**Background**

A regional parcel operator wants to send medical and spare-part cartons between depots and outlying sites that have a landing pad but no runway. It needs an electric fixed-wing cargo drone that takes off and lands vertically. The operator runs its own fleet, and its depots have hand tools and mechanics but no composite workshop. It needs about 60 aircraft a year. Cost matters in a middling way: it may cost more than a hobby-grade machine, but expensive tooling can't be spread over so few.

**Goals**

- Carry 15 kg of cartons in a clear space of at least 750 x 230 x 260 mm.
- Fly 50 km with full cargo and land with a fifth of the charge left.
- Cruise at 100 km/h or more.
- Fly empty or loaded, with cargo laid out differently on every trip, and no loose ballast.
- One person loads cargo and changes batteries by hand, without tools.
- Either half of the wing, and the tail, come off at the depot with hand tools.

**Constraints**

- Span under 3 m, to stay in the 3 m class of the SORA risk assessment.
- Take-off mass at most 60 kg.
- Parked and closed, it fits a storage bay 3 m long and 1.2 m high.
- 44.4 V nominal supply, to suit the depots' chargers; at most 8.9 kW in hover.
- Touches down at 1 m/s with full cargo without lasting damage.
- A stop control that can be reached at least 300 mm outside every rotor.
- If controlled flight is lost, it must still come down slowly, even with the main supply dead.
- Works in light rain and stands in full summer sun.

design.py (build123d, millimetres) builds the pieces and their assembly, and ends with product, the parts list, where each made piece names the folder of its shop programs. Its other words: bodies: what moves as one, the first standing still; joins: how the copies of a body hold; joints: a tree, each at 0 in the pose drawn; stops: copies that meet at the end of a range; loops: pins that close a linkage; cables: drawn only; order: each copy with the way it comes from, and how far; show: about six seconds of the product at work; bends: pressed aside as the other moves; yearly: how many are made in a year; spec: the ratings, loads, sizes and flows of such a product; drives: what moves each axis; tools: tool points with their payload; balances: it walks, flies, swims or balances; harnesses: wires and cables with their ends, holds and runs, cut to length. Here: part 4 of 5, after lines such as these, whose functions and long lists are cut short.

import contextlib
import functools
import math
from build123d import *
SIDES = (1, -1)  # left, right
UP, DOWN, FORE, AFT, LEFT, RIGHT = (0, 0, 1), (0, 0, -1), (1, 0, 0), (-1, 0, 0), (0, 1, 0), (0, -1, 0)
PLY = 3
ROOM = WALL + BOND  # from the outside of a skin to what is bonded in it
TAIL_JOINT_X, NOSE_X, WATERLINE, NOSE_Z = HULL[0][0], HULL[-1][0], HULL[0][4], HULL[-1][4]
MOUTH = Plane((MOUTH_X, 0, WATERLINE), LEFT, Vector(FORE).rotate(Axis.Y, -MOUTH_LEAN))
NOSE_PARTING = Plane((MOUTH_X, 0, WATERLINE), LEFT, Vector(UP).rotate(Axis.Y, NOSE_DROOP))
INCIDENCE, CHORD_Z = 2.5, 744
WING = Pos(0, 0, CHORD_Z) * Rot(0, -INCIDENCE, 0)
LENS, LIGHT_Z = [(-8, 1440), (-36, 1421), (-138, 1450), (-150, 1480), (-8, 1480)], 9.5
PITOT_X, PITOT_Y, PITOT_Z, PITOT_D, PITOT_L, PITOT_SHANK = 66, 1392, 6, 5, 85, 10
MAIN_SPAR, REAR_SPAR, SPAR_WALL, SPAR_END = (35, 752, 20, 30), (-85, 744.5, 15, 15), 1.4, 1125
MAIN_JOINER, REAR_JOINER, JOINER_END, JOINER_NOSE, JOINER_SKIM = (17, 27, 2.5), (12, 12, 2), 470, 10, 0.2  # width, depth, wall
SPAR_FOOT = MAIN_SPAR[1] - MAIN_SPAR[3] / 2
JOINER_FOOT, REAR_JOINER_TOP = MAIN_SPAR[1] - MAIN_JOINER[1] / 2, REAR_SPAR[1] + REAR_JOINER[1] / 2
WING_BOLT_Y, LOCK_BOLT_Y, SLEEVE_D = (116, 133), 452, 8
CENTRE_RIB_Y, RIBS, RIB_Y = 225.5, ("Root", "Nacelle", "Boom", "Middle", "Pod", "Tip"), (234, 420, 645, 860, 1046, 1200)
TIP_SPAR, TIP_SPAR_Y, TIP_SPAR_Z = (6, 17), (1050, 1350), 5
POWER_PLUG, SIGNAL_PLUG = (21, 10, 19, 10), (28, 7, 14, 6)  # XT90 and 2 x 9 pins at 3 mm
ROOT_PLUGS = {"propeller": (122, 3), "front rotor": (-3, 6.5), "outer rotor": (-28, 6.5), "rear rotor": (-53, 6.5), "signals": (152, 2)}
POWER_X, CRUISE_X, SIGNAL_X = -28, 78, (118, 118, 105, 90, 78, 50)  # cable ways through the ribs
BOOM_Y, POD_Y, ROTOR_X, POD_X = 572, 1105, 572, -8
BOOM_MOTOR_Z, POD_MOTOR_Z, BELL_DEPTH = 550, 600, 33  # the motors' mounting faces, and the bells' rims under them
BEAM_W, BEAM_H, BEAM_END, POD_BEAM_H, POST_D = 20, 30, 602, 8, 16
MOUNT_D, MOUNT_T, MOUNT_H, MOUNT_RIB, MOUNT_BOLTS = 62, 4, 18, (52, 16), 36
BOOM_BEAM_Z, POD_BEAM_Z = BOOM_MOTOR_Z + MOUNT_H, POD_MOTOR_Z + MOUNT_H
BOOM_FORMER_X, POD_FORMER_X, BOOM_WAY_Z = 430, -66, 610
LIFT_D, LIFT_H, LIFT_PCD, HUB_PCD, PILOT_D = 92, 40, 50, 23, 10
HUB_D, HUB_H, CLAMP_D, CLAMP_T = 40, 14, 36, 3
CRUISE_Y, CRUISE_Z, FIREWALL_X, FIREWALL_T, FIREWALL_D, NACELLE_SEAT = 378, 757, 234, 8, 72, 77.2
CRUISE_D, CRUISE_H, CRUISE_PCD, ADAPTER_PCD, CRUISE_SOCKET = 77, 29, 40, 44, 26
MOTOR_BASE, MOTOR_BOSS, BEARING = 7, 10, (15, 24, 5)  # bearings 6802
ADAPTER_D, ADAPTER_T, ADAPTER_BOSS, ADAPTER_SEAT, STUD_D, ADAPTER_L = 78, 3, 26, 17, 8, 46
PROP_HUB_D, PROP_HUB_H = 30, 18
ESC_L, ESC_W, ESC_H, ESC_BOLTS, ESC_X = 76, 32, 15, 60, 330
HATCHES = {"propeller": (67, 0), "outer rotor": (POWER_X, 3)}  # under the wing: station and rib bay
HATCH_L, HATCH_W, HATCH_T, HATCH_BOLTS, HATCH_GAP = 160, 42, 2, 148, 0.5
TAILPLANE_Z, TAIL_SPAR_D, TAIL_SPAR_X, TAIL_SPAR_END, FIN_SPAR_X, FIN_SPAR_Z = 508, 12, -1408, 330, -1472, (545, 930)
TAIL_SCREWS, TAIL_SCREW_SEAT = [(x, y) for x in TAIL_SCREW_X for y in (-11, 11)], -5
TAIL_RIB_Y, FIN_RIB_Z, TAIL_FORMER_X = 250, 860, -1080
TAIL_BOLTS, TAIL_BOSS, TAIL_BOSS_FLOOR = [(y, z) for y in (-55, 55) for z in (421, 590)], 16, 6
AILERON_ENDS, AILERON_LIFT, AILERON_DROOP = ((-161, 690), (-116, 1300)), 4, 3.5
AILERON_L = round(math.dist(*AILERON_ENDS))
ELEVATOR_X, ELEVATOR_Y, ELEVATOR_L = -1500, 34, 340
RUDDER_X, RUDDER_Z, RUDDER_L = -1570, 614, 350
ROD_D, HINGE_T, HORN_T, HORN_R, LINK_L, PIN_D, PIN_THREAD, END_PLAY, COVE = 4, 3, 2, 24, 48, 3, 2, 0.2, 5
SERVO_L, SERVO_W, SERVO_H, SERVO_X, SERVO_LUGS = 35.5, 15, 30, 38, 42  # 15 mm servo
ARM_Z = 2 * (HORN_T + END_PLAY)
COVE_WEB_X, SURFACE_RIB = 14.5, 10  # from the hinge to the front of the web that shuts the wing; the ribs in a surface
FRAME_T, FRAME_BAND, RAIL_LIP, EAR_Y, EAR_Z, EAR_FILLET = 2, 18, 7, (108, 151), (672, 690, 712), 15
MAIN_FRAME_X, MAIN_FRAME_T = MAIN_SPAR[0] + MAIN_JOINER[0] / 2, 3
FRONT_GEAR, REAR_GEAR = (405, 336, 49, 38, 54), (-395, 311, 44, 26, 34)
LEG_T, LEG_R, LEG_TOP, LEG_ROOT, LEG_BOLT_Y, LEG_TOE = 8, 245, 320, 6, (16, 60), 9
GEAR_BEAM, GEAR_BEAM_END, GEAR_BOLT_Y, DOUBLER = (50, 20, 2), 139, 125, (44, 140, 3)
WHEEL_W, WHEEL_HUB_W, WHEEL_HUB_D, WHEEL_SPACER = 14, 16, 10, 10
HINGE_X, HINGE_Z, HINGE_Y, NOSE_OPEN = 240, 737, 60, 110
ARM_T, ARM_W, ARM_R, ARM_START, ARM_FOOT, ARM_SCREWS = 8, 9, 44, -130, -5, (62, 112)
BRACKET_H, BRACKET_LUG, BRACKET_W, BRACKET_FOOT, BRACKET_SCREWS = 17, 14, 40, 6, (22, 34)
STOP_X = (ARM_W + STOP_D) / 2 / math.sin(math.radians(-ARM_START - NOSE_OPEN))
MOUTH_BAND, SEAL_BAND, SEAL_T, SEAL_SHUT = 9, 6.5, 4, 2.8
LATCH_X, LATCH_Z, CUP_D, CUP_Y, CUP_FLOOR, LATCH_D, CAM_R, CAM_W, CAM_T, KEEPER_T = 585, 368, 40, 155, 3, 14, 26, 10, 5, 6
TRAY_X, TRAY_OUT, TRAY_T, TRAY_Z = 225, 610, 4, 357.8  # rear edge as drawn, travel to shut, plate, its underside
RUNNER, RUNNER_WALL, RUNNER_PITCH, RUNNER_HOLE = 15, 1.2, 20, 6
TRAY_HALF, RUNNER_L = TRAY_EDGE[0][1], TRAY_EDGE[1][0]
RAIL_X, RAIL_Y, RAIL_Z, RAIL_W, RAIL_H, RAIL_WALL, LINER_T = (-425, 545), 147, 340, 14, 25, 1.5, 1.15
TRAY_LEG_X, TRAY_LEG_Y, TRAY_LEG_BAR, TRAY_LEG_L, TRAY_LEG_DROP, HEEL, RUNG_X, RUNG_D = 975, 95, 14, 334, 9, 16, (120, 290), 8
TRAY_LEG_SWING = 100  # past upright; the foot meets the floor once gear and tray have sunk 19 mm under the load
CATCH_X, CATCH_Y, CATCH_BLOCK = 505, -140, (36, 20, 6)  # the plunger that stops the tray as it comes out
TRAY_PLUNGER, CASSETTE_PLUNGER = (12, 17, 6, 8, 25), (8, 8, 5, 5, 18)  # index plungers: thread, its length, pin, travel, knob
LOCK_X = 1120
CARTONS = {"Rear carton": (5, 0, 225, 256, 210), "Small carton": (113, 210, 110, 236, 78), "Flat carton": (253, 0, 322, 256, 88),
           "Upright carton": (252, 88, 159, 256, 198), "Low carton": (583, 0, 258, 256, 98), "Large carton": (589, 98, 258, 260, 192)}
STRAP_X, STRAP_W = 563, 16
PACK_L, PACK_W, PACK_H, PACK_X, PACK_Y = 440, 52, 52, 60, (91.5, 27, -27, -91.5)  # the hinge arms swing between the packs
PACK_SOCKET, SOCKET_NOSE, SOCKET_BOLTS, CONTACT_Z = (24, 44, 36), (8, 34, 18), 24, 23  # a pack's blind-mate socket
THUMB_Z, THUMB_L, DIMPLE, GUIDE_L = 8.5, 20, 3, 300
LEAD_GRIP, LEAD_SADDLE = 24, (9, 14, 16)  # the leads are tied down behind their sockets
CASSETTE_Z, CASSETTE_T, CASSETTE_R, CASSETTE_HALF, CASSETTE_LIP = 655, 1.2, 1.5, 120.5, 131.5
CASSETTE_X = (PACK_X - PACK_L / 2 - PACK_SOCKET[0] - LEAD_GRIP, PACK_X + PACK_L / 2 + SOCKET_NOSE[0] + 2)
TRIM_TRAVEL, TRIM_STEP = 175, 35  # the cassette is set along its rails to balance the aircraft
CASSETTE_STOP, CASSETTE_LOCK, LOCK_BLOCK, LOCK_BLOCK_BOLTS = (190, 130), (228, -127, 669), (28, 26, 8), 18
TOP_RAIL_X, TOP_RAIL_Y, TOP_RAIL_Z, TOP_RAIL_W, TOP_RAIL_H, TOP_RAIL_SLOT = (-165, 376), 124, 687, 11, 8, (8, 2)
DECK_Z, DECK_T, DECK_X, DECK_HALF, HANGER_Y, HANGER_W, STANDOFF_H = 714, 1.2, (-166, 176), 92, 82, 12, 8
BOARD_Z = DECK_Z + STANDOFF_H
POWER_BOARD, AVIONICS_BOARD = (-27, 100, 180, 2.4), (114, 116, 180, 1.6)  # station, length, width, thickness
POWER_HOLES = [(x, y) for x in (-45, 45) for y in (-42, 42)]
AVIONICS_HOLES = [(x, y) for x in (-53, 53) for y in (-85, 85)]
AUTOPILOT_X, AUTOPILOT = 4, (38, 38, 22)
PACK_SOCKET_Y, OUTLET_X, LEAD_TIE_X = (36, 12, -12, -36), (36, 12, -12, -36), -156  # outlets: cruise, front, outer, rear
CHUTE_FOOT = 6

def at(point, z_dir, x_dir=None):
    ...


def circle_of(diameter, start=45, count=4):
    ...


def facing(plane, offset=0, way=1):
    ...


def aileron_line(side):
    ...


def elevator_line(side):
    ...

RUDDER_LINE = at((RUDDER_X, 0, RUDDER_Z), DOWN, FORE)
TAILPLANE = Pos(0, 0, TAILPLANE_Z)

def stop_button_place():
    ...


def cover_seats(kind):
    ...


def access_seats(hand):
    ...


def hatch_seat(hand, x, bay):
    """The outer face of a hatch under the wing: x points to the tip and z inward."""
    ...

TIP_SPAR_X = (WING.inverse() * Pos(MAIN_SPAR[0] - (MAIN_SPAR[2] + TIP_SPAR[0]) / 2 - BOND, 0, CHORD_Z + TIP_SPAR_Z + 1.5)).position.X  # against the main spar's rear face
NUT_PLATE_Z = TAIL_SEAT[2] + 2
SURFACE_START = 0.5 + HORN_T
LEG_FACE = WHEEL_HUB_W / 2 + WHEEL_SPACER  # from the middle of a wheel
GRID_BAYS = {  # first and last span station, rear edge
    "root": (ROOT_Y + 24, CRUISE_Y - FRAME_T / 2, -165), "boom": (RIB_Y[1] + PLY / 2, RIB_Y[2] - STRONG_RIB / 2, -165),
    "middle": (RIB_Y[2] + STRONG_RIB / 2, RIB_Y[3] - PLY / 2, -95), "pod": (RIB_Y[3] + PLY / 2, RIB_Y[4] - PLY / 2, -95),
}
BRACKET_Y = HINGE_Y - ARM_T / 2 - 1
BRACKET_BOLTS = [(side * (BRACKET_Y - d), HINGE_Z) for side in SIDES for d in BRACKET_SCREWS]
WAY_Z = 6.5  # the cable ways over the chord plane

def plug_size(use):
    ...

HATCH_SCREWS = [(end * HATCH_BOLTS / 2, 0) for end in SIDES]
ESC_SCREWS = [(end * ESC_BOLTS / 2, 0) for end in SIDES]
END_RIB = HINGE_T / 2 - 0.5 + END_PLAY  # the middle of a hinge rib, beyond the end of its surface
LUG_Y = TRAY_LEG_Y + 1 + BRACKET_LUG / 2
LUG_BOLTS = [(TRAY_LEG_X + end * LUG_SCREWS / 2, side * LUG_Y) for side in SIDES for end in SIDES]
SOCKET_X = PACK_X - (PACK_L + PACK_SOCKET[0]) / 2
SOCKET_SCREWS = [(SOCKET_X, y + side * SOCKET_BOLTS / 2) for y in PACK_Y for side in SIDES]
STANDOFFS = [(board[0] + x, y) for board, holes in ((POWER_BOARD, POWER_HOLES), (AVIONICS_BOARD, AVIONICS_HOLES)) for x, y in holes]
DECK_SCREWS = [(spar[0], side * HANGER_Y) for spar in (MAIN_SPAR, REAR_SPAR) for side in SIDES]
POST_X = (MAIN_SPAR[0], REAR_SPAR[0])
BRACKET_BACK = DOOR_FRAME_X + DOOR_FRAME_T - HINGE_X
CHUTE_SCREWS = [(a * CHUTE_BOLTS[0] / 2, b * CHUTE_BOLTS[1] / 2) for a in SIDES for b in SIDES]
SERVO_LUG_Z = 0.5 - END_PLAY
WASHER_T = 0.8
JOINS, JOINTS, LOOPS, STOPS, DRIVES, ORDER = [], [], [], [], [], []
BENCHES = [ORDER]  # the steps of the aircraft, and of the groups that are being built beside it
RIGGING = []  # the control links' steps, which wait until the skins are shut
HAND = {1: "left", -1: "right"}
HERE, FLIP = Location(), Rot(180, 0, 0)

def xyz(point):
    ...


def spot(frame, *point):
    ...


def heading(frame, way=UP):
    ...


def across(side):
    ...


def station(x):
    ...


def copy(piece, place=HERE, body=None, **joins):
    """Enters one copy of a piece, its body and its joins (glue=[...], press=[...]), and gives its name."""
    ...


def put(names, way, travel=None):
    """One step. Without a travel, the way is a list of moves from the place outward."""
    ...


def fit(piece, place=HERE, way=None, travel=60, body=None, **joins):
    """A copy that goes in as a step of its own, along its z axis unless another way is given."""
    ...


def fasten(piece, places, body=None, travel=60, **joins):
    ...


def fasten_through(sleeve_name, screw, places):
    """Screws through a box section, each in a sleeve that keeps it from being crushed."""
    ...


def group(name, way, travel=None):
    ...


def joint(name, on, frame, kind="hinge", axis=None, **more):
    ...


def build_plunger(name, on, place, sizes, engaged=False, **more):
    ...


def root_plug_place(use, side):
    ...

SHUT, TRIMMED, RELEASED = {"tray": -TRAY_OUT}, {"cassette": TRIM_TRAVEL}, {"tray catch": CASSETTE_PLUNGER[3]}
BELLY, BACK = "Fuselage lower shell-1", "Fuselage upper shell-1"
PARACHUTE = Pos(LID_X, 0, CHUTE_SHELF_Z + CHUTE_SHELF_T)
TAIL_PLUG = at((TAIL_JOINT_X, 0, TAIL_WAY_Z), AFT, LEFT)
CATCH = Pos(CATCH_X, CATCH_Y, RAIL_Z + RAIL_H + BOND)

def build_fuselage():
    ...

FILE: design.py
def build_leg(gear, end, side):
    x, foot, *_, wheel_d = gear
    name, turned = f"{HAND[side]} {end} wheel", Pos(x, 0, 0) * Rot(0, 0, 90 - 90 * side)
    spring = copy(f"{end.capitalize()} leg", turned)
    put([spring], [[0, 0, -9], [0, side * 300, 0]])
    fasten("Screw M5x14", [turned * Pos(0, y, LEG_TOP + GEAR_BEAM[2] + DOUBLER[2]) for y in LEG_BOLT_Y])
    y = side * (foot + LEG_T / 2 + LEG_FACE)
    axle = at((x, y, wheel_d / 2), across(-side), FORE)
    with group(name, across(side), 60):
        fit(f"{HAND[side].capitalize()} {end} spat", Pos(x, y, 0), glue=[spring])
        fit("Wheel spacer", axle * Pos(0, 0, WHEEL_HUB_W / 2))
        put([copy(f"{end.capitalize()} wheel hub", axle), copy(f"{end.capitalize()} wheel", axle, name)], DOWN, 60)
    fasten("Button screw M5x30", [axle * Pos(0, 0, LEG_FACE + LEG_T)])
    joint(name, "airframe", axle, axis=LEFT)


POWER = Pos(POWER_BOARD[0], 0, BOARD_Z)
AVIONICS = Pos(AVIONICS_BOARD[0], 0, BOARD_Z)
WING_UP, WING_DOWN = heading(WING), heading(WING, DOWN)


def rib_place(y):
    return WING * at((0, y, 0), RIGHT, FORE)


POTTED = {}  # copy and place of each half of the wing roots' plugs, for the harnesses


def pot_plugs(half, side, rib):
    """They are potted in their ribs while the panel is home, and so meet again each time it is slid on."""
    for use in ROOT_PLUGS:
        place = root_plug_place(use, side)
        POTTED[half, side, use] = fit(("Signal " if use == "signals" else "Power ") + half, place, glue=[rib]), place


def build_centre_section():
    fit("Fuselage upper shell", HERE, UP, 500, glue=[BELLY])
    frame = fit("Mouth frame", facing(MOUTH, -PLY).location, FORE, 700, glue=[BELLY, BACK])
    fit("Mouth seal", MOUTH.location, FORE, 700, glue=[frame])
    skin = fit("Wing root lower skin", WING, UP, 150)  # a bead of sealant, not drawn, closes its seam to the fuselage
    for side in SIDES:
        put([copy(f"{HAND[side].capitalize()} root cleat", glue=[skin, BACK])], [[0, -side * 10, -50], [0, -side * 90, 0], [1100, 0, 0]])
    with group("centre section", UP, 100):
        joiners = []
        for name, hanger, (x, z, *_) in (("Main joiner", "Front deck hanger", MAIN_SPAR), ("Rear joiner", "Rear deck hanger", REAR_SPAR)):
            joiners.append(fit(name, at((x, 0, z), UP, LEFT)))
            if name == "Main joiner":
                fit("Bridle thimble", Pos(x, 0, z), LEFT, 500, glue=joiners)
            for side in SIDES:
                foot = Pos(x, side * HANGER_Y, DECK_Z + DECK_T)
                fit("Insert", foot * FLIP, press=[fit(hanger, foot, across(side), 420, glue=joiners[-1:])])
        for side in SIDES:
            rib = fit("Centre rib", rib_place(side * CENTRE_RIB_Y), across(side), 260, glue=[*joiners, skin, "Wing root upper skin-1"])
            pot_plugs("socket", side, rib)
            for joiner, (x, z, *_) in zip(joiners, (MAIN_SPAR, REAR_SPAR)):
                fit(joiner.split("-")[0] + " nose", at((x, side * JOINER_END, z), UP, across(side)), across(side), glue=[joiner])
    for (x, z, *_), joiner, ear, way, screw in ((MAIN_SPAR, MAIN_JOINER, MAIN_FRAME_T, -1, "Screw M5x30"), (REAR_SPAR, REAR_JOINER, FRAME_T, 1, "Screw M5x25")):
        bolts = [at((x, side * y, z), (way, 0, 0)) for side in SIDES for y in WING_BOLT_Y]
        fasten(screw, [bolt * Pos(0, 0, joiner[0] / 2) for bolt in bolts])
        fasten("Lock nut M5", [bolt * FLIP * Pos(0, 0, joiner[0] / 2 + ear) for bolt in bolts], travel=20)


def build_avionics():
    """Both boards on one deck, which goes in and comes out through the cargo bay."""
    with group("avionics", [[0, 0, -120], [1200, 0, 0]]):
        deck = fit("Board deck", Pos(0, 0, DECK_Z))
        fasten("Board standoff", [Pos(x, y, DECK_Z) for x, y in STANDOFFS], press=[deck])
        for name, place, board, holes in (("Power board", POWER, POWER_BOARD, POWER_HOLES), ("Avionics board", AVIONICS, AVIONICS_BOARD, AVIONICS_HOLES)):
            carrier = fit(name, place)
            fasten("Screw M3x8", [place * Pos(x, y, board[3]) for x, y in holes])
        fit("Autopilot", AVIONICS * Pos(AUTOPILOT_X, 0, AVIONICS_BOARD[3]), solder=[carrier])
    fasten("Button screw M4x8", [Pos(x, y, DECK_Z) * FLIP for x, y in DECK_SCREWS])


SERVO_RATING = {"rated": 0.7, "peak": 2.2, "speed": 400}
LIFT_RATING = {"rated": 3.5, "peak": 6, "speed": 25800}
CRUISE_RATING = {"rated": 1.8, "peak": 2.6, "speed": 48000}  # 29 N each at 7100 rpm hold 32 m/s; 41 N at 7900 rpm climb
SERVOS, MOTORS, CONTROLLERS = {}, {}, {}  # copy and place, for the harnesses


def build_control(name, line, out, hinge_rod, first, skins, swing, droop=0):
    """Horn, servo rib, servo and link, threaded on a hinge rod up to its first surface. They form a parallelogram."""
    def along(z, x=0):
        return line * Pos(x, 0, out * z)

    def pin(x, z):
        return along(z, x) * Rot(0, 0, droop) * Pos(0, -HORN_R) * outward

    outward, inboard, outboard = HERE if out > 0 else FLIP, heading(line, (0, 0, -out)), heading(line, (0, 0, out))
    servo, link, case_place = f"{name} servo", f"{name} link", line * outward
    fit("Control horn", along(SURFACE_START - HORN_T / 2) * Rot(0, 0, droop), inboard, 450, name, glue=[hinge_rod, first])
    with group(servo, inboard, 450):
        rib = fit(name.split()[-1].capitalize() + " servo rib", along(-END_RIB), glue=skins)
        unit = [copy("Servo case", case_place), copy("Servo output", along(0, LINK_L) * Rot(0, 0, droop) * Rot(0, 90 - 90 * out, 0), servo)]
        put(unit, outboard, 60)
        lugs = [case_place * Pos(SERVO_X + end * SERVO_LUGS / 2, 0, SERVO_LUG_Z) for end in SIDES]
        fasten("Screw M2.5x8", [lug * Pos(0, 0, 2) for lug in lugs])
        fasten("Nut M2.5", [lug * FLIP * Pos(0, 0, HINGE_T) for lug in lugs], glue=[rib])
    BENCHES.append(RIGGING)
    middle = Vector(0, -HORN_R).rotate(Axis.Z, droop) + Vector(LINK_L / 2, 0)
    fit("Control link", along(SURFACE_START + END_PLAY + HORN_T / 2) * Pos(middle), heading(line, RIGHT), body=link)
    fit("Link screw", pin(LINK_L, SURFACE_START) * FLIP, travel=15, body=servo)
    fit("Link screw", pin(0, ARM_Z + 0.5), travel=15, body=name)
    BENCHES.pop()
    joint(servo, "airframe", along(ARM_Z, LINK_L), range=[-swing, swing])
    joint(link, servo, pin(LINK_L, ARM_Z - 1))
    joint(name, "airframe", line)
    LOOPS.append({"between": [link, name], "at": xyz(pin(0, ARM_Z - 1).position), "axis": outboard})
    DRIVES.append({"joint": servo, "by": unit, **SERVO_RATING})
    SERVOS[name] = unit[0], case_place


def build_motor(name, kind, frame, height, turn, rating):
    """An outrunner on its mounting face, with its bearings, joint and drive."""
    unit = [copy(f"{kind} motor stator", frame), copy(f"{kind} motor rotor", frame * Rot(0, 0, turn), name)]
    bearings = [copy(f"{kind} motor bearing", frame * Pos(0, 0, z)) for z in (1, height - MOTOR_BOSS - 0.1 - BEARING[2])]
    put(unit + bearings, heading(frame), 60)
    joint(name, "airframe", frame, axis=UP if kind == "Lift" else FORE)
    DRIVES.append({"joint": name, "by": unit, **rating})
    MOTORS[name] = unit[0], frame


# Lift rotors: station, span station, mounting face, hand (1: anticlockwise from above), angle of the blades
ROTORS = {"left front rotor": (ROTOR_X, BOOM_Y, BOOM_MOTOR_Z, -1, 0), "left outer rotor": (POD_X, POD_Y, POD_MOTOR_Z, -1, 0),
          "left rear rotor": (-ROTOR_X, BOOM_Y, BOOM_MOTOR_Z, 1, 0), "right rear rotor": (-ROTOR_X, -BOOM_Y, BOOM_MOTOR_Z, -1, 115),
          "right outer rotor": (POD_X, -POD_Y, POD_MOTOR_Z, 1, 0), "right front rotor": (ROTOR_X, -BOOM_Y, BOOM_MOTOR_Z, 1, 50)}


def build_lift_drive(name, beam_h, bolt_on):
    mount = Pos(*ROTORS[name][:3])
    with group(name, DOWN, 60):
        fit("Motor mount", mount)
        build_motor(name, "Lift", mount * FLIP, LIFT_H, -ROTORS[name][4], LIFT_RATING)
        fasten("Screw M4x10", [mount * Pos(x, y, MOUNT_T) for x, y in circle_of(LIFT_PCD)])
    bolt_on([mount * Pos(x, y, MOUNT_H + beam_h) for x, y in circle_of(MOUNT_BOLTS, 0, 2)])


def build_controller(name, place, screw, grip):
    CONTROLLERS[name] = fit("Motor controller", place), place
    fasten(screw, [place * Pos(x, y, -grip) * FLIP for x, y in ESC_SCREWS])


def build_outrigger(kind, side):
    """A boom or pod with its drives and its right shell, bolted up under both spars."""
    hand, boom = HAND[side], kind == "Boom"
    y, low, depth = (side * BOOM_Y, BOOM_BEAM_Z, BEAM_H) if boom else (side * POD_Y, POD_BEAM_Z, POD_BEAM_H)
    fixed = f"{kind} right shell-{SIDES.index(side) + 1}"
    bolt_on = functools.partial(fasten_through, "Beam sleeve", "Screw M5x40") if boom else functools.partial(fasten, "Screw M5x20")
    with group(f"{hand} {kind.lower()}", DOWN, 300):
        beam = fit(f"{kind} beam", Pos(0, y, low + depth / 2))
        for x in (BOOM_FORMER_X, -BOOM_FORMER_X) if boom else (POD_FORMER_X,):
            fit(f"{kind} former", Pos(0, y, 0) * station(x), FORE if x > 0 else AFT, 200, glue=[beam, fixed])
        posts = fasten(f"{kind} post", [Pos(x, y, low + depth) for x in POST_X])
        bolt_on([Pos(x, y, low) * FLIP for x in POST_X])
        for end, name in zip(SIDES, (f"{hand} front rotor", f"{hand} rear rotor") if boom else (f"{hand} outer rotor",)):
            build_lift_drive(name, depth, bolt_on)
            if boom:
                build_controller(name, at((end * ESC_X, y, low + depth), UP, (end, 0, 0)), "Screw M3x8", SPAR_WALL)
        seats = [Pos(0, y, 0) * seat.location for seat in cover_seats(kind)]
        holders = fasten("Boom cover post", seats, glue=[beam]) if boom else [fit("Pod cover post", Pos(0, y, 0), LEFT, glue=posts[:1])] * len(seats)
        for seat, holder in zip(seats, holders):
            fit("Cover insert", seat * Pos(0, 0, -ROOM - 0.1), press=[holder])
        fit(f"{kind} right shell", Pos(0, y, 0), RIGHT, 100)
        fit(f"{kind} saddle", Pos(0, y, 0), glue=[fixed, *posts])  # a bead of sealant, not drawn, closes it to the wing
    for (x, z, _, height), *parts in ((MAIN_SPAR, "Beam sleeve", "Button screw M5x40"), (REAR_SPAR, "Rear spar sleeve", "Screw M5x25")):
        fasten_through(*parts, [Pos(x, y, z + height / 2)])


def wing_skins(side):
    return [f"{HAND[side].capitalize()} wing {half} skin-1" for half in ("lower", "upper")]


def build_wing(side):
    hand, out, skins = HAND[side], across(side), wing_skins(side)
    with group(f"{hand} wing frame", out, 260):
        spars = [copy(name, at((spar[0], 0, spar[1]), UP, out)) for name, spar in (("Main spar", MAIN_SPAR), ("Rear spar", REAR_SPAR))]
        put(spars, out, 0)
        ribs = [fit("Root rib", rib_place(side * RIB_Y[0]), out, 920, glue=spars + skins)]
        pot_plugs("plug", side, ribs[0])
        fit("Motor rib", rib_place(side * CRUISE_Y), out, 920, glue=spars + skins)
        ribs += [fit(f"{name} rib", rib_place(side * y), out, 920, glue=spars + skins) for name, y in zip(RIBS[1:-1], RIB_Y[1:])]
        spar = fit("Tip spar", WING * at((TIP_SPAR_X, side * sum(TIP_SPAR_Y) / 2, TIP_SPAR_Z), FORE, LEFT) * Rot(INCIDENCE, 0, 0), UP, glue=[spars[0], f"{hand.capitalize()} wing tip-1"])
        fit("Tip rib", rib_place(side * RIB_Y[5]), out, 160, glue=[spar, *skins])
        fit("Clinch nut", Pos(MAIN_SPAR[0], side * LOCK_BOLT_Y, SPAR_FOOT + MAIN_SPAR[3]), press=spars[:1])
        hatches = {drive: WING * hatch_seat(side, *hatch).location for drive, hatch in HATCHES.items()}
        for place, (_, bay) in zip(hatches.values(), HATCHES.values()):
            frame = fit("Hatch frame", place * Pos(0, 0, HATCH_T), DOWN, glue=ribs[bay:bay + 2])
            fasten("Hatch nut", [place * Pos(x, y, HATCH_T + FRAME_T) for x, y in HATCH_SCREWS], press=[frame])
    fasten("Screw M4x35", [Pos(MAIN_SPAR[0], side * LOCK_BOLT_Y, SPAR_FOOT) * FLIP])
    fit(f"{hand.capitalize()} wing lower skin", WING, WING_DOWN, 100)
    for drive, place in hatches.items():
        with group(f"{hand} {drive} hatch", heading(place, DOWN), 60):
            fit("Controller hatch", place)
            build_controller(f"{hand} {drive}", place * Pos(0, 0, HATCH_T), "Button screw M3x8", HATCH_T)
        fasten("Button screw M3x6", [place * Pos(x, y) * FLIP for x, y in HATCH_SCREWS])
    name, line = f"{hand} aileron", WING * aileron_line(side)
    surface, outboard = line * Rot(0, 0, AILERON_DROOP) * (FLIP if side > 0 else HERE), heading(line, (0, 0, -side))
    with group(name, heading(WING, (-0.2, 0, 1)), 80):
        hinge_rod = fit("Aileron rod", line * Pos(0, 0, -side * AILERON_L / 2), body=name)
        inner = fit("Inner aileron", surface, outboard, 650, name, glue=[hinge_rod])
        fit("Aileron middle hinge", line * Pos(0, 0, -side * AILERON_L / 2), outboard, 350, glue=skins)
        fit("Outer aileron", surface, outboard, 350, name, glue=[hinge_rod])
        fit("Aileron outer hinge", line * Pos(0, 0, -side * (AILERON_L + END_RIB)), outboard, glue=skins)
        build_control(name, line, -side, hinge_rod, inner, skins, 20, AILERON_DROOP)
    for web in ("Inner cove web", "Outer cove web"):
        fit(web, line * at((COVE_WEB_X - PLY / 2, 0, 0), (side, 0, 0), (0, 0, -side)), WING_UP, glue=skins)
    build_outrigger("Boom", side)
    build_outrigger("Pod", side)


TAIL_SHELLS, TAILPLANE_SKINS = ["Tail left shell-1", "Tail right shell-1"], ["Tailplane lower skin-1", "Tailplane upper skin-1"]


def build_tail():
    with group("tail root", AFT, 60):
        frame = fit("Tail root frame", glue=TAIL_SHELLS)
        fasten("Lock nut M5", [station(TAIL_JOINT_X - TAIL_BOSS_FLOOR) * Pos(y, z) * FLIP for y, z in TAIL_BOLTS], glue=[frame])
        fit("Signal plug", TAIL_PLUG, glue=[frame])
    fasten("Screw M5x20", [station(TAIL_JOINT_X + TAIL_BOSS_FLOOR) * Pos(y, z) for y, z in TAIL_BOLTS])  # in service they are reached through the parachute's opening
    fit("Tail left shell", HERE, LEFT, 400)
    fit("Stop button", stop_button_place().location, glue=TAIL_SHELLS[:1])  # bedded in sealant; its ring nut is not drawn
    for strip in ("Front crown strip", "Rear crown strip", "Front keel strip", "Rear keel strip"):
        fit(strip, HERE, RIGHT, 450, glue=TAIL_SHELLS)
    fit("Fin strip", Plane.XZ.location, RIGHT, 450, glue=TAIL_SHELLS)
    fit("Tail former", station(TAIL_FORMER_X), RIGHT, 450, glue=TAIL_SHELLS)
    with group("fin spar", RIGHT, 450):
        seat = fit("Tail block", glue=TAIL_SHELLS)
        with group("nut plate", UP, 60):
            nuts = fit("Tailplane nut plate", Pos(0, 0, NUT_PLATE_Z), glue=[seat])
            fasten("Clinch nut", [Pos(x, y, NUT_PLATE_Z + FRAME_T) for x, y in TAIL_SCREWS], press=[nuts])
        spar = fit("Fin spar", Pos(FIN_SPAR_X, 0, sum(FIN_SPAR_Z) / 2), UP, 80, glue=[seat])
        fit("Fin rib", Pos(0, 0, FIN_RIB_Z), UP, 100, glue=[spar, *TAIL_SHELLS])
    with group("rudder", RIGHT, 450):
        hinge_rod = fit("Rudder rod", RUDDER_LINE * Pos(0, 0, -RUDDER_L / 2), body="rudder")
        surface = fit("Rudder", RUDDER_LINE * FLIP, UP, 400, "rudder", glue=[hinge_rod])
        fit("Rudder upper hinge", RUDDER_LINE * Pos(0, 0, -RUDDER_L - END_RIB), UP, glue=TAIL_SHELLS)
        build_control("rudder", RUDDER_LINE, -1, hinge_rod, surface, TAIL_SHELLS, 25)
    with group("tailplane", DOWN, 100):
        fit("Tailplane upper skin", TAILPLANE)
        for turn in (HERE, FLIP):
            fit("Tailplane strip", TAILPLANE * turn, DOWN, glue=TAILPLANE_SKINS)
        with group("tailplane spar", DOWN, 60):
            spar = fit("Tailplane spar", TAILPLANE * at((TAIL_SPAR_X, 0, 0), LEFT))
            fit("Tailplane block", TAILPLANE, LEFT, 400, glue=[spar, *TAILPLANE_SKINS])
            for side in SIDES:
                fit("Tailplane rib", TAILPLANE * at((0, side * TAIL_RIB_Y, 0), RIGHT, FORE), across(side), 100, glue=[spar, *TAILPLANE_SKINS])
        with group("elevator", DOWN, 60):
            left, right = (TAILPLANE * elevator_line(side) for side in SIDES)
            hinge_rod = fit("Elevator rod", TAILPLANE * at((ELEVATOR_X, 0, 0), LEFT), body="elevator")
            build_control("elevator", left, -1, hinge_rod, fit("Elevator", left * FLIP, LEFT, 400, "elevator", glue=[hinge_rod]), TAILPLANE_SKINS, 25)
            fit("Elevator servo rib", right * Pos(0, 0, -END_RIB), RIGHT, 400, glue=TAILPLANE_SKINS)
            fit("Elevator", right, RIGHT, 400, "elevator", glue=[hinge_rod])
            for side, line in zip(SIDES, (left, right)):
                fit("Elevator outer hinge", line * Pos(0, 0, -side * (ELEVATOR_L + END_RIB)), across(side), glue=TAILPLANE_SKINS)
    seats = [TAILPLANE * Pos(x, y, TAIL_SCREW_SEAT) * FLIP for x, y in TAIL_SCREWS]
    fasten("Washer", seats)
    fasten("Button screw M4x40", [seat * Pos(0, 0, WASHER_T) for seat in seats])


def pitot_place(side):
    return WING * Pos(PITOT_X, side * PITOT_Y, PITOT_Z)


def light_place(side):
    start, end = (Vector(x, side * y, LIGHT_Z) for x, y in LENS[1:3])
    along = (end - start).normalized()
    return WING * at(start + along * 20, along.cross(Vector(0, 0, -side)), along)


def close_wing(side):
    hand, out, (lower, upper) = HAND[side], across(side), wing_skins(side)
    with group(f"{hand} tip", out, 60):
        tip = fit(f"{hand.capitalize()} wing tip", WING, glue=[lower, upper])
        with group(f"{hand} light", out, 60):
            fit("Position light", light_place(side), glue=[fit(f"{hand.capitalize()} tip lens", WING, glue=[tip])])
        fit("Pitot probe", pitot_place(side), heading(WING, FORE), glue=[tip])
    for kind, y in (("Boom", BOOM_Y), ("Pod", POD_Y)):
        fit(f"{kind} left shell", Pos(0, side * y, 0), LEFT, 100)  # the tape over its seam is not drawn
        for seat in cover_seats(kind):
            fit("Button screw M3x8", Pos(0, side * y, 0) * seat.location)
    n = SIDES.index(side) + 1
    for turn in (0, 180):  # on double-sided tape
        fit("Boom cap", Pos(0, side * BOOM_Y, 0) * Rot(0, 0, turn), glue=[f"Boom right shell-{n}"])
    for bay in GRID_BAYS:
        fit(f"{hand.capitalize()} {bay} grid", WING, glue=[lower, upper, f"Main spar-{n}", f"Rear spar-{n}"])
    fit(f"{hand.capitalize()} edge strip", WING, glue=[lower, upper])
    fit(f"{hand.capitalize()} wing upper skin", WING, glue=[lower])  # both skins are bonded at 50 C, and stay taut in the sun
    for seat in access_seats(side):
        fit("Blanking plug", WING * seat.location, snap=[upper])
    firewall = at((FIREWALL_X, side * CRUISE_Y, CRUISE_Z), FORE, out)
    fit("Nacelle", Pos(firewall.position), heading(WING, FORE), 200, glue=[lower, upper, f"Motor rib-{n}"])
    with group(f"{hand} cruise motor", FORE, 60):
        fit("Firewall", firewall * Pos(0, 0, -FIREWALL_T / 2))
        build_motor(f"{hand} propeller", "Cruise", firewall, CRUISE_H, 0, CRUISE_RATING)
        fasten("Screw M4x14", [firewall * Pos(x, y, -FIREWALL_T) * FLIP for x, y in circle_of(CRUISE_PCD)])
    for x, y in circle_of(NACELLE_SEAT):
        fit("Button screw M3x8", firewall * at((x, y, -FIREWALL_T / 2), (x, y, 0)), travel=30)


def close_airframe():
    fit("Tail right shell", HERE, RIGHT, 500, glue=TAIL_SHELLS[:1])
    fit("Fin cap", Plane.XZ.location, UP, glue=TAIL_SHELLS)
    fit("Tail cap", HERE, AFT, glue=TAIL_SHELLS)
    fit("Tailplane lower skin", TAILPLANE, DOWN, glue=TAILPLANE_SKINS[1:])
    fit("Parachute", PARACHUTE, UP, 200)
    fasten("Screw M5x20", [PARACHUTE * Pos(x, y, CHUTE_FOOT) for x, y in CHUTE_SCREWS], travel=200)
    fit("Parachute lid", glue=[BACK])  # a thin bead of silicone all round, which the parachute tears
    root = fit("Wing root upper skin", WING, glue=["Wing root lower skin-1"])
    fit("Rear bridle cover", glue=[BACK, root])
    fit("Front bridle cover", glue=[root])
    ORDER.extend(RIGGING)
    # The servo covers lie on double-sided tape, and peel off
    for side in SIDES:
        fit(f"{HAND[side].capitalize()} aileron servo cover", WING, WING_DOWN, glue=wing_skins(side)[:1])
    fit("Elevator servo cover", TAILPLANE, DOWN, glue=TAILPLANE_SKINS[:1])
    fit("Rudder servo cover", HERE, LEFT, glue=TAIL_SHELLS[:1])


HINGE = at((HINGE_X, 0, HINGE_Z), RIGHT, FORE)
NOSE = HINGE * Rot(0, 0, NOSE_OPEN) * HINGE.inverse()
TRAY = Pos(TRAY_X, 0, TRAY_Z)


def build_nose():
    for side in SIDES:
        bracket = at((HINGE_X, side * BRACKET_Y, HINGE_Z), across(-side), FORE)
        with group(f"{HAND[side]} hinge", [[2, 0, -10], [200, 0, 0]]):
            lug = fit("Hinge bracket", bracket)
            stop = fit("Stop pin", bracket * Pos(STOP_X, 0, -ARM_T - 1), across(side), press=[lug])
            unit = [copy("Friction housing", bracket, press=[lug]), copy("Friction shaft", bracket, "nose")]
            put(unit, across(side), 40)
            arm = fit("Hinge arm", Pos(0, side * HINGE_Y, 0) * NOSE * HINGE, across(side), body="nose", press=unit[1:])
        bolts = [copy("Screw M4x16", at((HINGE_X + BRACKET_BACK + BRACKET_FOOT, y, z), FORE)) for y, z in BRACKET_BOLTS if side * y > 0]
        put(bolts, [[18, 0, 0], [200, 0, -40]])
    feet = [NOSE * Pos(HINGE_X + x, side * HINGE_Y, HINGE_Z + ARM_FOOT) * FLIP for x in ARM_SCREWS for side in SIDES]
    with group("nose", heading(NOSE, FORE), 200):
        upper = fit("Nose upper shell", NOSE, body="nose")
        pad = fit("Hinge pad", NOSE, heading(NOSE, DOWN), 350, "nose", glue=[upper])
        fasten("Insert", feet, "nose", press=[pad])
        strips = [fit(f"{HAND[side].capitalize()} nose strip", NOSE, heading(NOSE, DOWN), 200, "nose", glue=[upper]) for side in SIDES]
        lower = fit("Nose lower shell", NOSE, heading(NOSE, -NOSE_PARTING.z_dir), 100, "nose", glue=[upper, *strips])
        fit("Nose frame", NOSE * facing(MOUTH, SEAL_SHUT).location, heading(NOSE, AFT), 200, "nose", glue=[upper, lower])
        joint("nose", "airframe", HINGE, range=[-NOSE_OPEN, 0], after=SHUT, holds_by=unit)
        for side in SIDES:
            name = f"{HAND[side]} latch"
            cup = fit(f"{name.capitalize()} cup", NOSE * Pos(LATCH_X, 0, LATCH_Z), across(side), 80, "nose", glue=[lower])
            seat = NOSE * at((LATCH_X, side * CUP_Y, LATCH_Z), across(side), AFT)
            latch = [copy("Latch body", seat, "nose", glue=[cup]), copy("Latch knob", seat, name)]  # bedded in sealant; its ring nut is not drawn
            put(latch, across(side), 80)
            fit("Latch cam", seat, across(-side), 20, name)
            joint(name, "nose", seat, axis=LEFT, range=[-90, 0], holds_by=latch)
    fasten("Screw M4x16", [foot * Pos(0, 0, ARM_W) for foot in feet], "nose", 20)
    STOPS.extend([{"joint": "nose", "at": 0, "between": [arm, stop]}, {"joint": "nose", "at": -NOSE_OPEN, "between": ["Nose frame-1", "Mouth seal-1"]}])

PACKS = [Pos(PACK_X, y, CASSETTE_Z + CASSETTE_T) for y in PACK_Y]
PACK_SOCKETS = [Pos(SOCKET_X, y, CASSETTE_Z + CASSETTE_T) for y in PACK_Y]
LEAD_SADDLES = [Pos(CASSETTE_X[0] + LEAD_SADDLE[0] / 2, y, CASSETTE_Z + CASSETTE_T) for y in PACK_Y]


def build_batteries():
    """The packs are charged outside. With the nose open and the cassette run forward, each is changed by hand, over the cargo:
    its thumb screw is backed off, and it is drawn off its socket and out over the front flange."""
    with group("batteries", FORE, 1100):
        cassette = fit("Battery cassette", Pos(0, 0, CASSETTE_Z), body="cassette")
        fasten("Clinch nut", [at((CASSETTE_X[1] + CASSETTE_R, y, CASSETTE_Z + THUMB_Z), AFT) for y in PACK_Y], "cassette", press=[cassette])
        fasten("Pack guide", [Pos(PACK_X - (PACK_L - GUIDE_L) / 2, side * (PACK_Y[0] + PACK_Y[1]) / 2, CASSETTE_Z + CASSETTE_T) for side in SIDES], "cassette", glue=[cassette])
        fasten("Lead saddle", LEAD_SADDLES, "cassette", glue=[cassette])
        fasten("Pack socket", PACK_SOCKETS, "cassette")
        fasten("Button screw M4x8", [Pos(x, y, CASSETTE_Z) * FLIP for x, y in SOCKET_SCREWS], "cassette")
        put([copy("Battery pack", place, "cassette") for place in PACKS], [[SOCKET_NOSE[0] + 0.5, 0, 0], [0, 0, 60]])
        fasten("Thumb screw", [at((PACK_X + PACK_L / 2 - DIMPLE + THUMB_L, y, CASSETTE_Z + THUMB_Z), FORE) for y in PACK_Y], "cassette")
    screws = fasten("Screw M3x8", [Pos(CASSETTE_STOP[0], side * CASSETTE_STOP[1], TOP_RAIL_Z - TOP_RAIL_H / 2) * FLIP for side in SIDES])
    joint("cassette", "airframe", Pos(0, 0, TOP_RAIL_Z), "slide", FORE, range=[0, TRIM_TRAVEL])
    STOPS.extend({"joint": "cassette", "at": end, "between": [cassette, screws[0]]} for end in (0, TRIM_TRAVEL))


def build_blades():
    for name, (x, y, z, hand, turn) in ROTORS.items():
        hub = Pos(x, y, z - LIFT_H - HUB_H / 2) * Rot(0, 0, turn)
        fit("Lift propeller " + ("ccw" if hand > 0 else "cw"), hub, DOWN, body=name)
        clamp = hub * FLIP * Pos(0, 0, HUB_H / 2)
        fit("Rotor clamp plate", clamp, body=name)
        fasten("Screw M4x25", [clamp * Pos(u, v, CLAMP_T) for u, v in circle_of(HUB_PCD)], name)
    for side in SIDES:
        name = f"{HAND[side]} propeller"
        face = MOTORS[name][1] * Pos(0, 0, CRUISE_H)
        fit("Propeller adapter", face, body=name)
        fasten("Screw M3x8", [face * Pos(u, v, ADAPTER_T) for u, v in circle_of(ADAPTER_PCD)], name)
        fit("Cruise propeller " + ("cw" if side > 0 else "ccw"), face * Pos(0, 0, ADAPTER_SEAT + PROP_HUB_H / 2), body=name)
        fit("Lock nut M8", face * Pos(0, 0, ADAPTER_SEAT + PROP_HUB_H), body=name)
        fit("Spinner", face * Pos(0, 0, ADAPTER_T), body=name)
        fit("Screw M4x10", face * Pos(0, 0, ADAPTER_L + 4), travel=80, body=name)
        fit("Pitot cover", pitot_place(side), heading(WING, FORE), 100, f"{HAND[side]} pitot cover")
        joint(f"{HAND[side]} pitot cover", "airframe", pitot_place(side), "slide", heading(WING, FORE), range=[0, 2 * PITOT_L], loose=True)


def build_tray():
    with group("tray", FORE, 650):
        board = fit("Tray plate", TRAY, body="tray")
        put([copy("Tray runner", TRAY * Pos(0, side * (TRAY_HALF - RUNNER / 2), -RUNNER / 2), "tray", glue=[board]) for side in SIDES], DOWN, 30)
        pivot = TRAY * Pos(TRAY_LEG_X, 0, -TRAY_LEG_DROP)
        with group("tray leg", DOWN, 40):
            rungs = [copy("Tray leg rung", pivot * at((-x, 0, 0), LEFT), "tray leg") for x in RUNG_X]
            put(rungs, UP, 0)
            for side in SIDES:
                ladder = fit("Tray leg", pivot * at((0, side * (TRAY_LEG_Y - ARM_T / 2), 0), RIGHT, FORE), across(side), body="tray leg", glue=rungs)
                seat = pivot * at((0, side * (TRAY_LEG_Y + 1), 0), across(side))
                unit = [copy("Friction housing", seat, "tray"), copy("Friction shaft", seat, "tray leg", press=[ladder])]
                put(unit, across(side), 40)
                fit("Tray leg lug", TRAY * at((TRAY_LEG_X, side * LUG_Y, 0), RIGHT, FORE), across(side), body="tray", press=unit[:1])
        fasten("Button screw M3x12", [TRAY * Pos(x, y, TRAY_T) for x, y in LUG_BOLTS], "tray")
        build_plunger("tray lock", "tray", TRAY * Pos(LOCK_X, 0, TRAY_T), TRAY_PLUNGER, after=SHUT)
        fit("Plunger washer", TRAY * Pos(LOCK_X, 0, 0) * FLIP, body="tray")
        fit("Nut M12", TRAY * Pos(LOCK_X, 0, -2.5) * FLIP, body="tray")
    build_plunger("tray catch", "airframe", CATCH * Pos(0, 0, CATCH_BLOCK[2]), CASSETTE_PLUNGER, True)
    joint("tray", "airframe", TRAY, "slide", FORE, range=[-TRAY_OUT, RAIL_X[1] - TRAY_X], comes_out=True, after=RELEASED)
    joint("tray leg", "tray", pivot, axis=RIGHT, range=[0, TRAY_LEG_SWING], holds_by=unit)
    STOPS.extend([{"joint": "tray", "at": -TRAY_OUT, "between": [board, "Tray stop-1"]}, {"joint": "tray leg", "at": TRAY_LEG_SWING, "between": [ladder, board]}])
    load = {}
    for name, on, second in (("Rear carton", None, 0), ("Small carton", "Rear carton", 0), ("Flat carton", None, 0), ("Upright carton", "Flat carton", 0),
                             ("Upright carton", "Flat carton", 1), ("Low carton", None, 0), ("Large carton", "Low carton", 0)):
        x, z, length = CARTONS[name][:3]
        load[name] = copy(name, TRAY * Pos(x + second * (length + 4), 0, TRAY_T + z), "tray", rests=[load.get(on, board)])
        put([load[name]], [[0, 0, 3], [200, 0, 0], [0, 0, 40], [900, 0, 0]])
    ORDER.append({"put": [copy("Cargo strap", TRAY * Pos(STRAP_X, 0, 0), "tray")], "in_place": "tied"})


def build_aircraft():
    build_fuselage()
    for side in SIDES:
        build_leg(FRONT_GEAR, "front", side)
        build_leg(REAR_GEAR, "rear", side)
    build_tail()
    build_centre_section()
    build_avionics()
    build_batteries()
    for side in SIDES:
        build_wing(side)
    for side in SIDES:
        close_wing(side)
    close_airframe()
    build_nose()
    build_blades()
    build_tray()


build_aircraft()


# ---------------------------------------------------------------- wiring
# Rail      Source                                        Volts  Amps                   Feeds
# VBUS      four packs in parallel, each fused at 100 A   44.4   200 hover, 310 peak    eight controllers: 70 A fuse, XT90 and AWG10 each
# AUX1..4   each pack's auxiliary output, fused at 3 A    44.4   0.3 each               one converter each
# +8V       two converters joined by diodes               8      2, 8 peak              four servos, each through its own resettable fuse
# +5V       two converters joined by diodes               5      2                      autopilot; each receiver, radio, sensor and light through its own resettable fuse
# Each motor has a controller of its own with an isolated two-way DShot input, on its wing's signal harness; the controllers report speed and brake the rotors.
# A pack's button wakes its auxiliary output, and is the aircraft's main switch. It reports volts, amps and heat by CAN.
# A pack precharges and closes its own power switch while its RUN input is high. Three sources feed each RUN through diodes: the stop button's two
# break contacts, on loops of their own that the autopilot watches, and the autopilot's HOLD, which is high only in the air. On the ground the button cuts all drives.

def wing_pins(side):
    mark = HAND[side][0].upper()
    return [f"{net}_{mark}" for net in ("CRUISE", "FRONT", "REAR", "OUTER", "AILERON", "CANH", "+5V_PITOT", "+5V_LIGHT", "+8V_AILERON")] + ["GND"] * 5 + [f"CANL_{mark}", "GND", "GND", ""]


def pack_pins(k):
    mark = "L" if PACK_Y[k - 1] > 0 else "R"
    return [f"AUX{k}", f"RUN{k}", f"CANH_{mark}", f"RETURN{k}", "", f"CANL_{mark}"]


BODY_PINS = ([f"+5V_{unit}" for unit in ("GNSS1", "GNSS2", "RADIO", "RANGE", "TRAY")] + ["GNSS1_TX", "GNSS2_TX", "RADIO_TX", "RANGE_TX", "TRAY", "CHUTE"]
             + ["GND"] * 5 + ["GNSS1_RX", "GNSS2_RX", "RADIO_RX", "RANGE_RX", "", "GND"])
TAIL_PINS = ["+8V_ELEVATOR", "GND", "ELEVATOR", "STOP_A", "LOOP_A", "+8V_RUDDER", "GND", "RUDDER", "STOP_B", "LOOP_B"]
NOSE_PINS = ["+5V_NOSE", "GND", "NOSE", ""]
PACK_HEADER_Y = (66, 51, -51, -66)
# Headers: label, nets, place and angle on the board
AVIONICS_HEADERS = {"J1": ("NOSE", NOSE_PINS, 49, 40, -90), "J2": ("WING L", wing_pins(1), 24, 81, 0), "J3": ("WING R", wing_pins(-1), 24, -81, 180),
                    "J4": ("BODY", BODY_PINS, -49, 22, 90), "J5": ("TAIL", TAIL_PINS, -49, -28, 90),
                    **{f"J{5 + k}": (f"PACK {k}", pack_pins(k), -49, y, 90) for k, y in enumerate(PACK_HEADER_Y, 1)}}
# M5 terminals on the power board, each pack's plus ahead of its minus
TERMINALS, TERMINAL_H = [((12, y + math.copysign(6, y)), (-12, y - math.copysign(5, y))) for y in PACK_SOCKET_Y], 10
HARNESSES = []
# At full load on nearly empty packs (40 V): a front rotor in hover or a cruise motor at its rating, and a pack in transition or with one of the four lost
FEED_AMPS, PHASE_AMPS, PACK_AMPS = 42, 44, 75
BULLETS = {"pitch": 7.5, "amps": 80, "mm2": 6}  # 5 mm gold-plated contacts with solder cups
WIRE_COLOURS = {"+5V": "red", "+8V": "orange", "AUX": "violet", "RET": "grey", "GND": "black"}


def socket(board, ref, **more):
    return {"board": f"{board} board-1", "ref": ref, "keyed": "by length and a numbered sleeve", **more}


def terminal(on, frame, by, point, out, row=LEFT, **more):
    return {"on": on, "by": by, "at": spot(frame, *point), "out": heading(frame, out), "row": heading(frame, row), **more}


def hold(point, along, **how):
    return {"at": xyz(point), "along": xyz(along), **how}


def taped(piece, point, along):
    return hold(point, along, by="tape", on=f"{piece}-1")


def harness(name, after, ends, forks, runs, wires):
    """Enters a harness. Its forks have names; the holds that stand in its runs are numbered."""
    holds = dict(forks)
    for run in runs:
        via = run["via"] if isinstance(run, dict) else run
        for k, step in enumerate(via):
            if isinstance(step, dict):
                via[k] = f"hold {len(holds) + 1}"
                holds[via[k]] = step
    HARNESSES.append({"name": name.capitalize(), "after": after, "ends": ends, "holds": holds, "runs": runs, "wires": wires})


def signal_wire(net, start, end, heavy=False, colour="white"):
    return [net, start, end, f"AWG{22 if heavy else 26} PTFE {WIRE_COLOURS.get(net[:3], colour)}", 0.5 if net[:3] in WIRE_COLOURS else 0.02]


def signal_wires(nets, branches, start="board"):
    """Wires from a plug's pins to the ends of its loom, whose pins they fill in turn; servos take the larger size."""
    return [signal_wire(nets[pin - 1], f"{start}.{pin}", f"{end}.{k}", "servo" in end, ("white", "yellow")[k % 2]) for end, pins in branches.items() for k, pin in enumerate(pins, 1)]


def through_wires(nets, branches):
    """The same wires, pin for pin from a header to the socket at a joint."""
    return [[net, start, start.replace("board", "socket"), *rest] for net, start, _, *rest in signal_wires(nets, branches)]


def cups(on, place, size, way):
    """The solder cups behind the socket (way -1) or plug (1) at a joint."""
    rows = [(-5.5, 0), (5.5, 0)] if size is POWER_PLUG else [(x, y) for y in (1.5, -1.5) for x in range(-12, 13, 3)]
    return terminal(on, place, "solder", (0, 0, way * size[2]), (0, 0, way), FORE, pins={str(k): spot(place, x, y, way * size[2]) for k, (x, y) in enumerate(rows, 1)})


def twisted(*via):
    return {"via": list(via), "cover": "twisted"}


def braided(*via):
    return {"via": list(via), "cover": "braid"}


def servo_socket(name):
    return terminal(*SERVOS[name], "JST PA 3", (SERVO_X, 0, ARM_Z - SERVO_H), DOWN, FORE, keyed="by length")


def wire_wing(side):
    hand, out, n = HAND[side], across(side), SIDES.index(side) + 1
    mark, after = hand[0].upper(), f"@{hand} tip"

    def p(x, y, z):
        return [x, side * y, z]

    def way(x, y):
        return spot(WING, x, side * y, WAY_Z)

    def in_rib(rib, x, z):  # set in silicone where it passes
        return hold(p(x, RIB_Y[RIBS.index(rib)], z), out, by="glue", on=f"{rib} rib-{n}")

    def on_beam(x, y, d):
        return hold(p(x, BOOM_Y + y, BOOM_BEAM_Z + BEAM_H + d / 2), FORE, tie=f"Boom beam-{n}")

    def boom_phases(end):
        return [27, on_beam(end * 408, 0, 12), 160, p(end * BOOM_FORMER_X, BOOM_Y, BOOM_WAY_Z), *(p(end * x, BOOM_Y + y, z) for x, y, z in ((458, 14, 606), (482, 22, 580), (505, 22, 552)))]

    def root(half, use):
        return cups(*POTTED[half, side, use], plug_size(use), 1 if half == "plug" else -1)

    # Each drive's lead from the power board to the wing root, its feed in the panel and its phase leads: free lengths, holds and the places they are led through
    drives = {
        "propeller": ([180, p(14, 140, 729), p(MAIN_SPAR[0], 160, JOINER_FOOT - 7), p(90, 166, 740), p(119, 190, 751)],
                      [210, p(128, 290, 750), p(116, 322, 750), p(98, 296, 748), p(94, 262, 746), p(78, 246, 743)],  # folded, so that the hatch can be let down
                      [200, p(80, 404, 740), p(125, 398, 743), p(165, 388, 750), p(195, 397, 756)]),
        "front rotor": ([105, p(-10, 160, 738)],
                        [180, p(-12, CRUISE_Y, 748), in_rib("Nacelle", -22, 746), 515, p(-20, 535, 746), p(-10, 572, 715), p(-5, 572, 650),
                         p(10, 586, 612), p(35, 588, 605), p(90, 578, 603), on_beam(230, 4, 11), 44], boom_phases(1)),
        "outer rotor": ([105, p(-35, 160, 738)],
                        [180, p(POWER_X, CRUISE_Y, 753), in_rib("Nacelle", POWER_X, 755), 235, in_rib("Boom", POWER_X, 743), 280, way(POWER_X, 860)],
                        [165, way(POWER_X, RIB_Y[4]), p(POWER_X, 1085, 748), p(POWER_X, POD_Y, 715), hold((POWER_X, side * POD_Y - 8.5, 680), DOWN, by="tape", on=f"Pod right shell-{n}"), 100,
                         p(-26, POD_Y + 12, 638), p(-24, POD_Y + 31, 618)]),
        "rear rotor": ([105, p(-60, 160, 738)],
                       [180, p(-44, CRUISE_Y, 747), in_rib("Nacelle", -34, 746), 465, p(-36, 535, 746), p(-42, 572, 715), p(-46, 572, 650),
                        p(-60, 586, 612), p(-85, 588, 605), p(-140, 578, 603), on_beam(-230, 4, 11), 44], boom_phases(-1)),
    }
    inputs = {}
    for k, (drive, (lead, feed, phases)) in enumerate(drives.items(), 1):
        name, poles = f"{hand} {drive}", ((1, "GND", "black"), (2, f"OUT_{mark}{k}", "red"))
        controller, way_over = CONTROLLERS[name], side if drive == "rear rotor" else -side
        inputs[drive] = terminal(*controller, "M5 3", (-ESC_L / 2, way_over * 11.5, 6), AFT, keyed="by length")
        fed = wing_skins(side)[0] if drive in HATCHES else after  # a hatch is plugged in before it is screwed on
        for part, run, step, ends in (("lead", lead, "@avionics", {"board": socket("Power", f"J{4 * n + k + 4}"), "socket": root("socket", drive)}),
                                      ("feed", feed, fed, {"plug": root("plug", drive), "controller": terminal(*controller, "XT90", (-ESC_L / 2, -way_over * 4, 6), AFT)})):
            start, end = ends
            harness(f"{name} {part}", step, ends, {}, [[start, *run, end]],
                    [[net, f"{start}.{pin}", f"{end}.{pin}", f"AWG10 silicone {colour}", FEED_AMPS] for pin, net, colour in poles])
        if drive == "propeller":
            motor = terminal(*MOTORS[name], "bullet", (CRUISE_SOCKET + 2, 0, 0), DOWN, **BULLETS)
        elif drive == "outer rotor":
            motor = terminal(*MOTORS[name], "lead", (-15, -side * 36, 0), DOWN, FORE)
        else:
            radial = Vector(-math.copysign(1, ROTORS[name][0]), -side * 0.35).normalized()
            motor = terminal(*MOTORS[name], "lead", radial * LIFT_D / 2 + Vector(0, 0, MOTOR_BASE / 2), radial, radial.cross(Vector(UP)))
        harness(f"{name} phases", after, {"controller": terminal(*controller, "bullet", (ESC_L / 2, 0, 8), FORE, **BULLETS), "motor": motor}, {}, [["controller", *phases, "motor"]],
                [[phase, f"controller.{pin}", f"motor.{pin}", f"AWG10 silicone {colour}", PHASE_AMPS] for pin, phase, colour in zip((1, 2, 3), "UVW", ("blue", "yellow", "green"))])

    branches = {"propeller": (1, 10), "front rotor": (2, 11), "rear rotor": (3, 12), "outer rotor": (4, 13), "servo": (9, 14, 5), "pitot": (7, 6, 15, 16), "light": (8, 17)}
    harness(f"{hand} root signals", "@avionics", {"board": socket("Avionics", f"J{1 + n}"), "socket": root("socket", "signals")}, {},
            [braided("board", 135, p(140, 140, 738), p(150, 185, 750), "socket")], through_wires(wing_pins(side), branches))
    ends = {"plug": root("plug", "signals"), **inputs, "servo": servo_socket(f"{hand} aileron"),
            "pitot": terminal(f"Pitot probe-{n}", pitot_place(side), "lead", (-40, 0, 0), AFT), "light": terminal(f"Position light-{n}", light_place(side), "lead", (0, 0, 5), UP, FORE)}
    forks = {"root": hold(spot(WING, 150, side * 280, 2), out), "pylon": hold(way(106, 545), out), "boom": hold(p(100, BOOM_Y - 4, 640), DOWN), "bay": hold(way(100, 660), out),
             "spar": hold(p(MAIN_SPAR[0], 676, SPAR_FOOT + MAIN_SPAR[3] + 1.8), AFT, by="tape", on=f"Main spar-{n}"), "tip": hold(way(-10, 1320), out)}
    runs = [braided("plug", 37, "root"),
            twisted("root", 120, p(142, 294, 757), p(125, 286, 760), p(100, 262, 759), p(84, 254, 752), "propeller"),
            braided("root", 155, p(144, 330, 753), way(SIGNAL_X[0], CRUISE_Y), in_rib("Nacelle", SIGNAL_X[1], 760), 130, "pylon"), twisted("pylon", 130, p(102, 570, 725), "boom"),
            twisted("boom", 140, p(125, 564, 606), on_beam(210, -8, 2), 65, "front rotor"),
            twisted("boom", 345, p(80, 561, 608), p(35, 559, 602), p(-85, 559, 602), on_beam(-210, -8, 2), 65, "rear rotor"),
            braided("pylon", 120, way(SIGNAL_X[2], RIB_Y[2]), "bay"), braided("bay", 78, p(75, 674, 760), p(55, 676, 764), "spar"),
            braided("spar", 135, p(15, 675, 762), p(-28, 668, 758), p(-65, 660, 754), hold(p(REAR_SPAR[0], 656, REAR_SPAR[1] + REAR_SPAR[3] / 2 + 1.5), AFT, by="tape", on=f"Rear spar-{n}"), 50, p(-115, 650, 745), "servo"),
            braided("spar", 215, p(15, 679, 762), p(6, 700, 756), in_rib("Middle", -4, 749), 45, "outer rotor"),
            twisted("bay", 395, way(SIGNAL_X[3], RIB_Y[3]), in_rib("Pod", SIGNAL_X[4], 748), 305, way(SIGNAL_X[5], RIB_Y[5]), spot(WING, TIP_SPAR_X, side * 1245, 16.5), "tip"),
            twisted("tip", 110, way(-12, 1360), way(-8, 1386), "pitot"), twisted("tip", 125, way(-35, 1360), way(-60, 1400), "light")]
    harness(f"{hand} wing signals", after, ends, forks, runs, signal_wires(wing_pins(side), branches, "plug"))


def wire_pack(k):
    """A pack's leads, which roll in a U behind the cassette."""
    place, pack_y, y, header_y = (row[k - 1] for row in (PACK_SOCKETS, PACK_Y, PACK_SOCKET_Y, PACK_HEADER_Y))
    signals = {str(pin): net for pin, net in enumerate(pack_pins(k), 1) if net}
    contacts = {"plus": (math.copysign(6, y), 0), "minus": (-math.copysign(6, y), 0), **{pin: (3 * n - 6, 6) for n, pin in enumerate(signals)}}
    ends = {pole: socket("Power", f"J{2 * k + n}", by="ring M5", at=spot(POWER, *TERMINALS[k - 1][n + 1], POWER_BOARD[3] + TERMINAL_H), out=AFT, row=UP, after="Autopilot-1")
            for n, pole in enumerate(("plus", "minus"), -1)}
    ends["board"] = socket("Avionics", f"J{5 + k}", after="Autopilot-1")
    ends["socket"] = terminal(f"Pack socket-{k}", place, "solder", (-PACK_SOCKET[0] / 2, 0, CONTACT_Z), AFT,
                              pins={pin: spot(place, -PACK_SOCKET[0] / 2, u, CONTACT_Z + v) for pin, (u, v) in contacts.items()})
    grip = hold(spot(LEAD_SADDLES[k - 1], 0, 0, CONTACT_Z), FORE, tie=f"Lead saddle-{k}")
    runs = [["plus", 140, [-85, y + math.copysign(4, y), 733], "deck"], ["minus", 115, [-85, y - math.copysign(4, y), 733], "deck"],
            twisted("board", 145, [22, header_y, 732], [-20, header_y, 748], taped("Rear joiner", (REAR_SPAR[0], header_y, REAR_JOINER_TOP + 1.8), AFT), 92, [-122, (y + header_y) / 2, 740], "deck"),
            ["deck", 255 + 10 * (abs(pack_y) > PACK_W), [-240, y + pack_y / 8, 724], [-290, (y + pack_y) / 2, 698], [-255, pack_y, 674], grip, 19.5, "socket"]]
    wires = [[net, f"{pole}.1", f"socket.{pole}", f"10 mm2 silicone {colour}", PACK_AMPS] for net, pole, colour in (("VBUS", "plus", "red"), ("GND", "minus", "black"))]
    harness(f"pack lead {k}", "@batteries", ends, {"deck": hold((LEAD_TIE_X, y, DECK_Z + 8), AFT, tie="Board deck-1")}, runs,
            wires + [signal_wire(net, f"board.{pin}", f"socket.{pin}", net[:3] in WIRE_COLOURS) for pin, net in signals.items()])
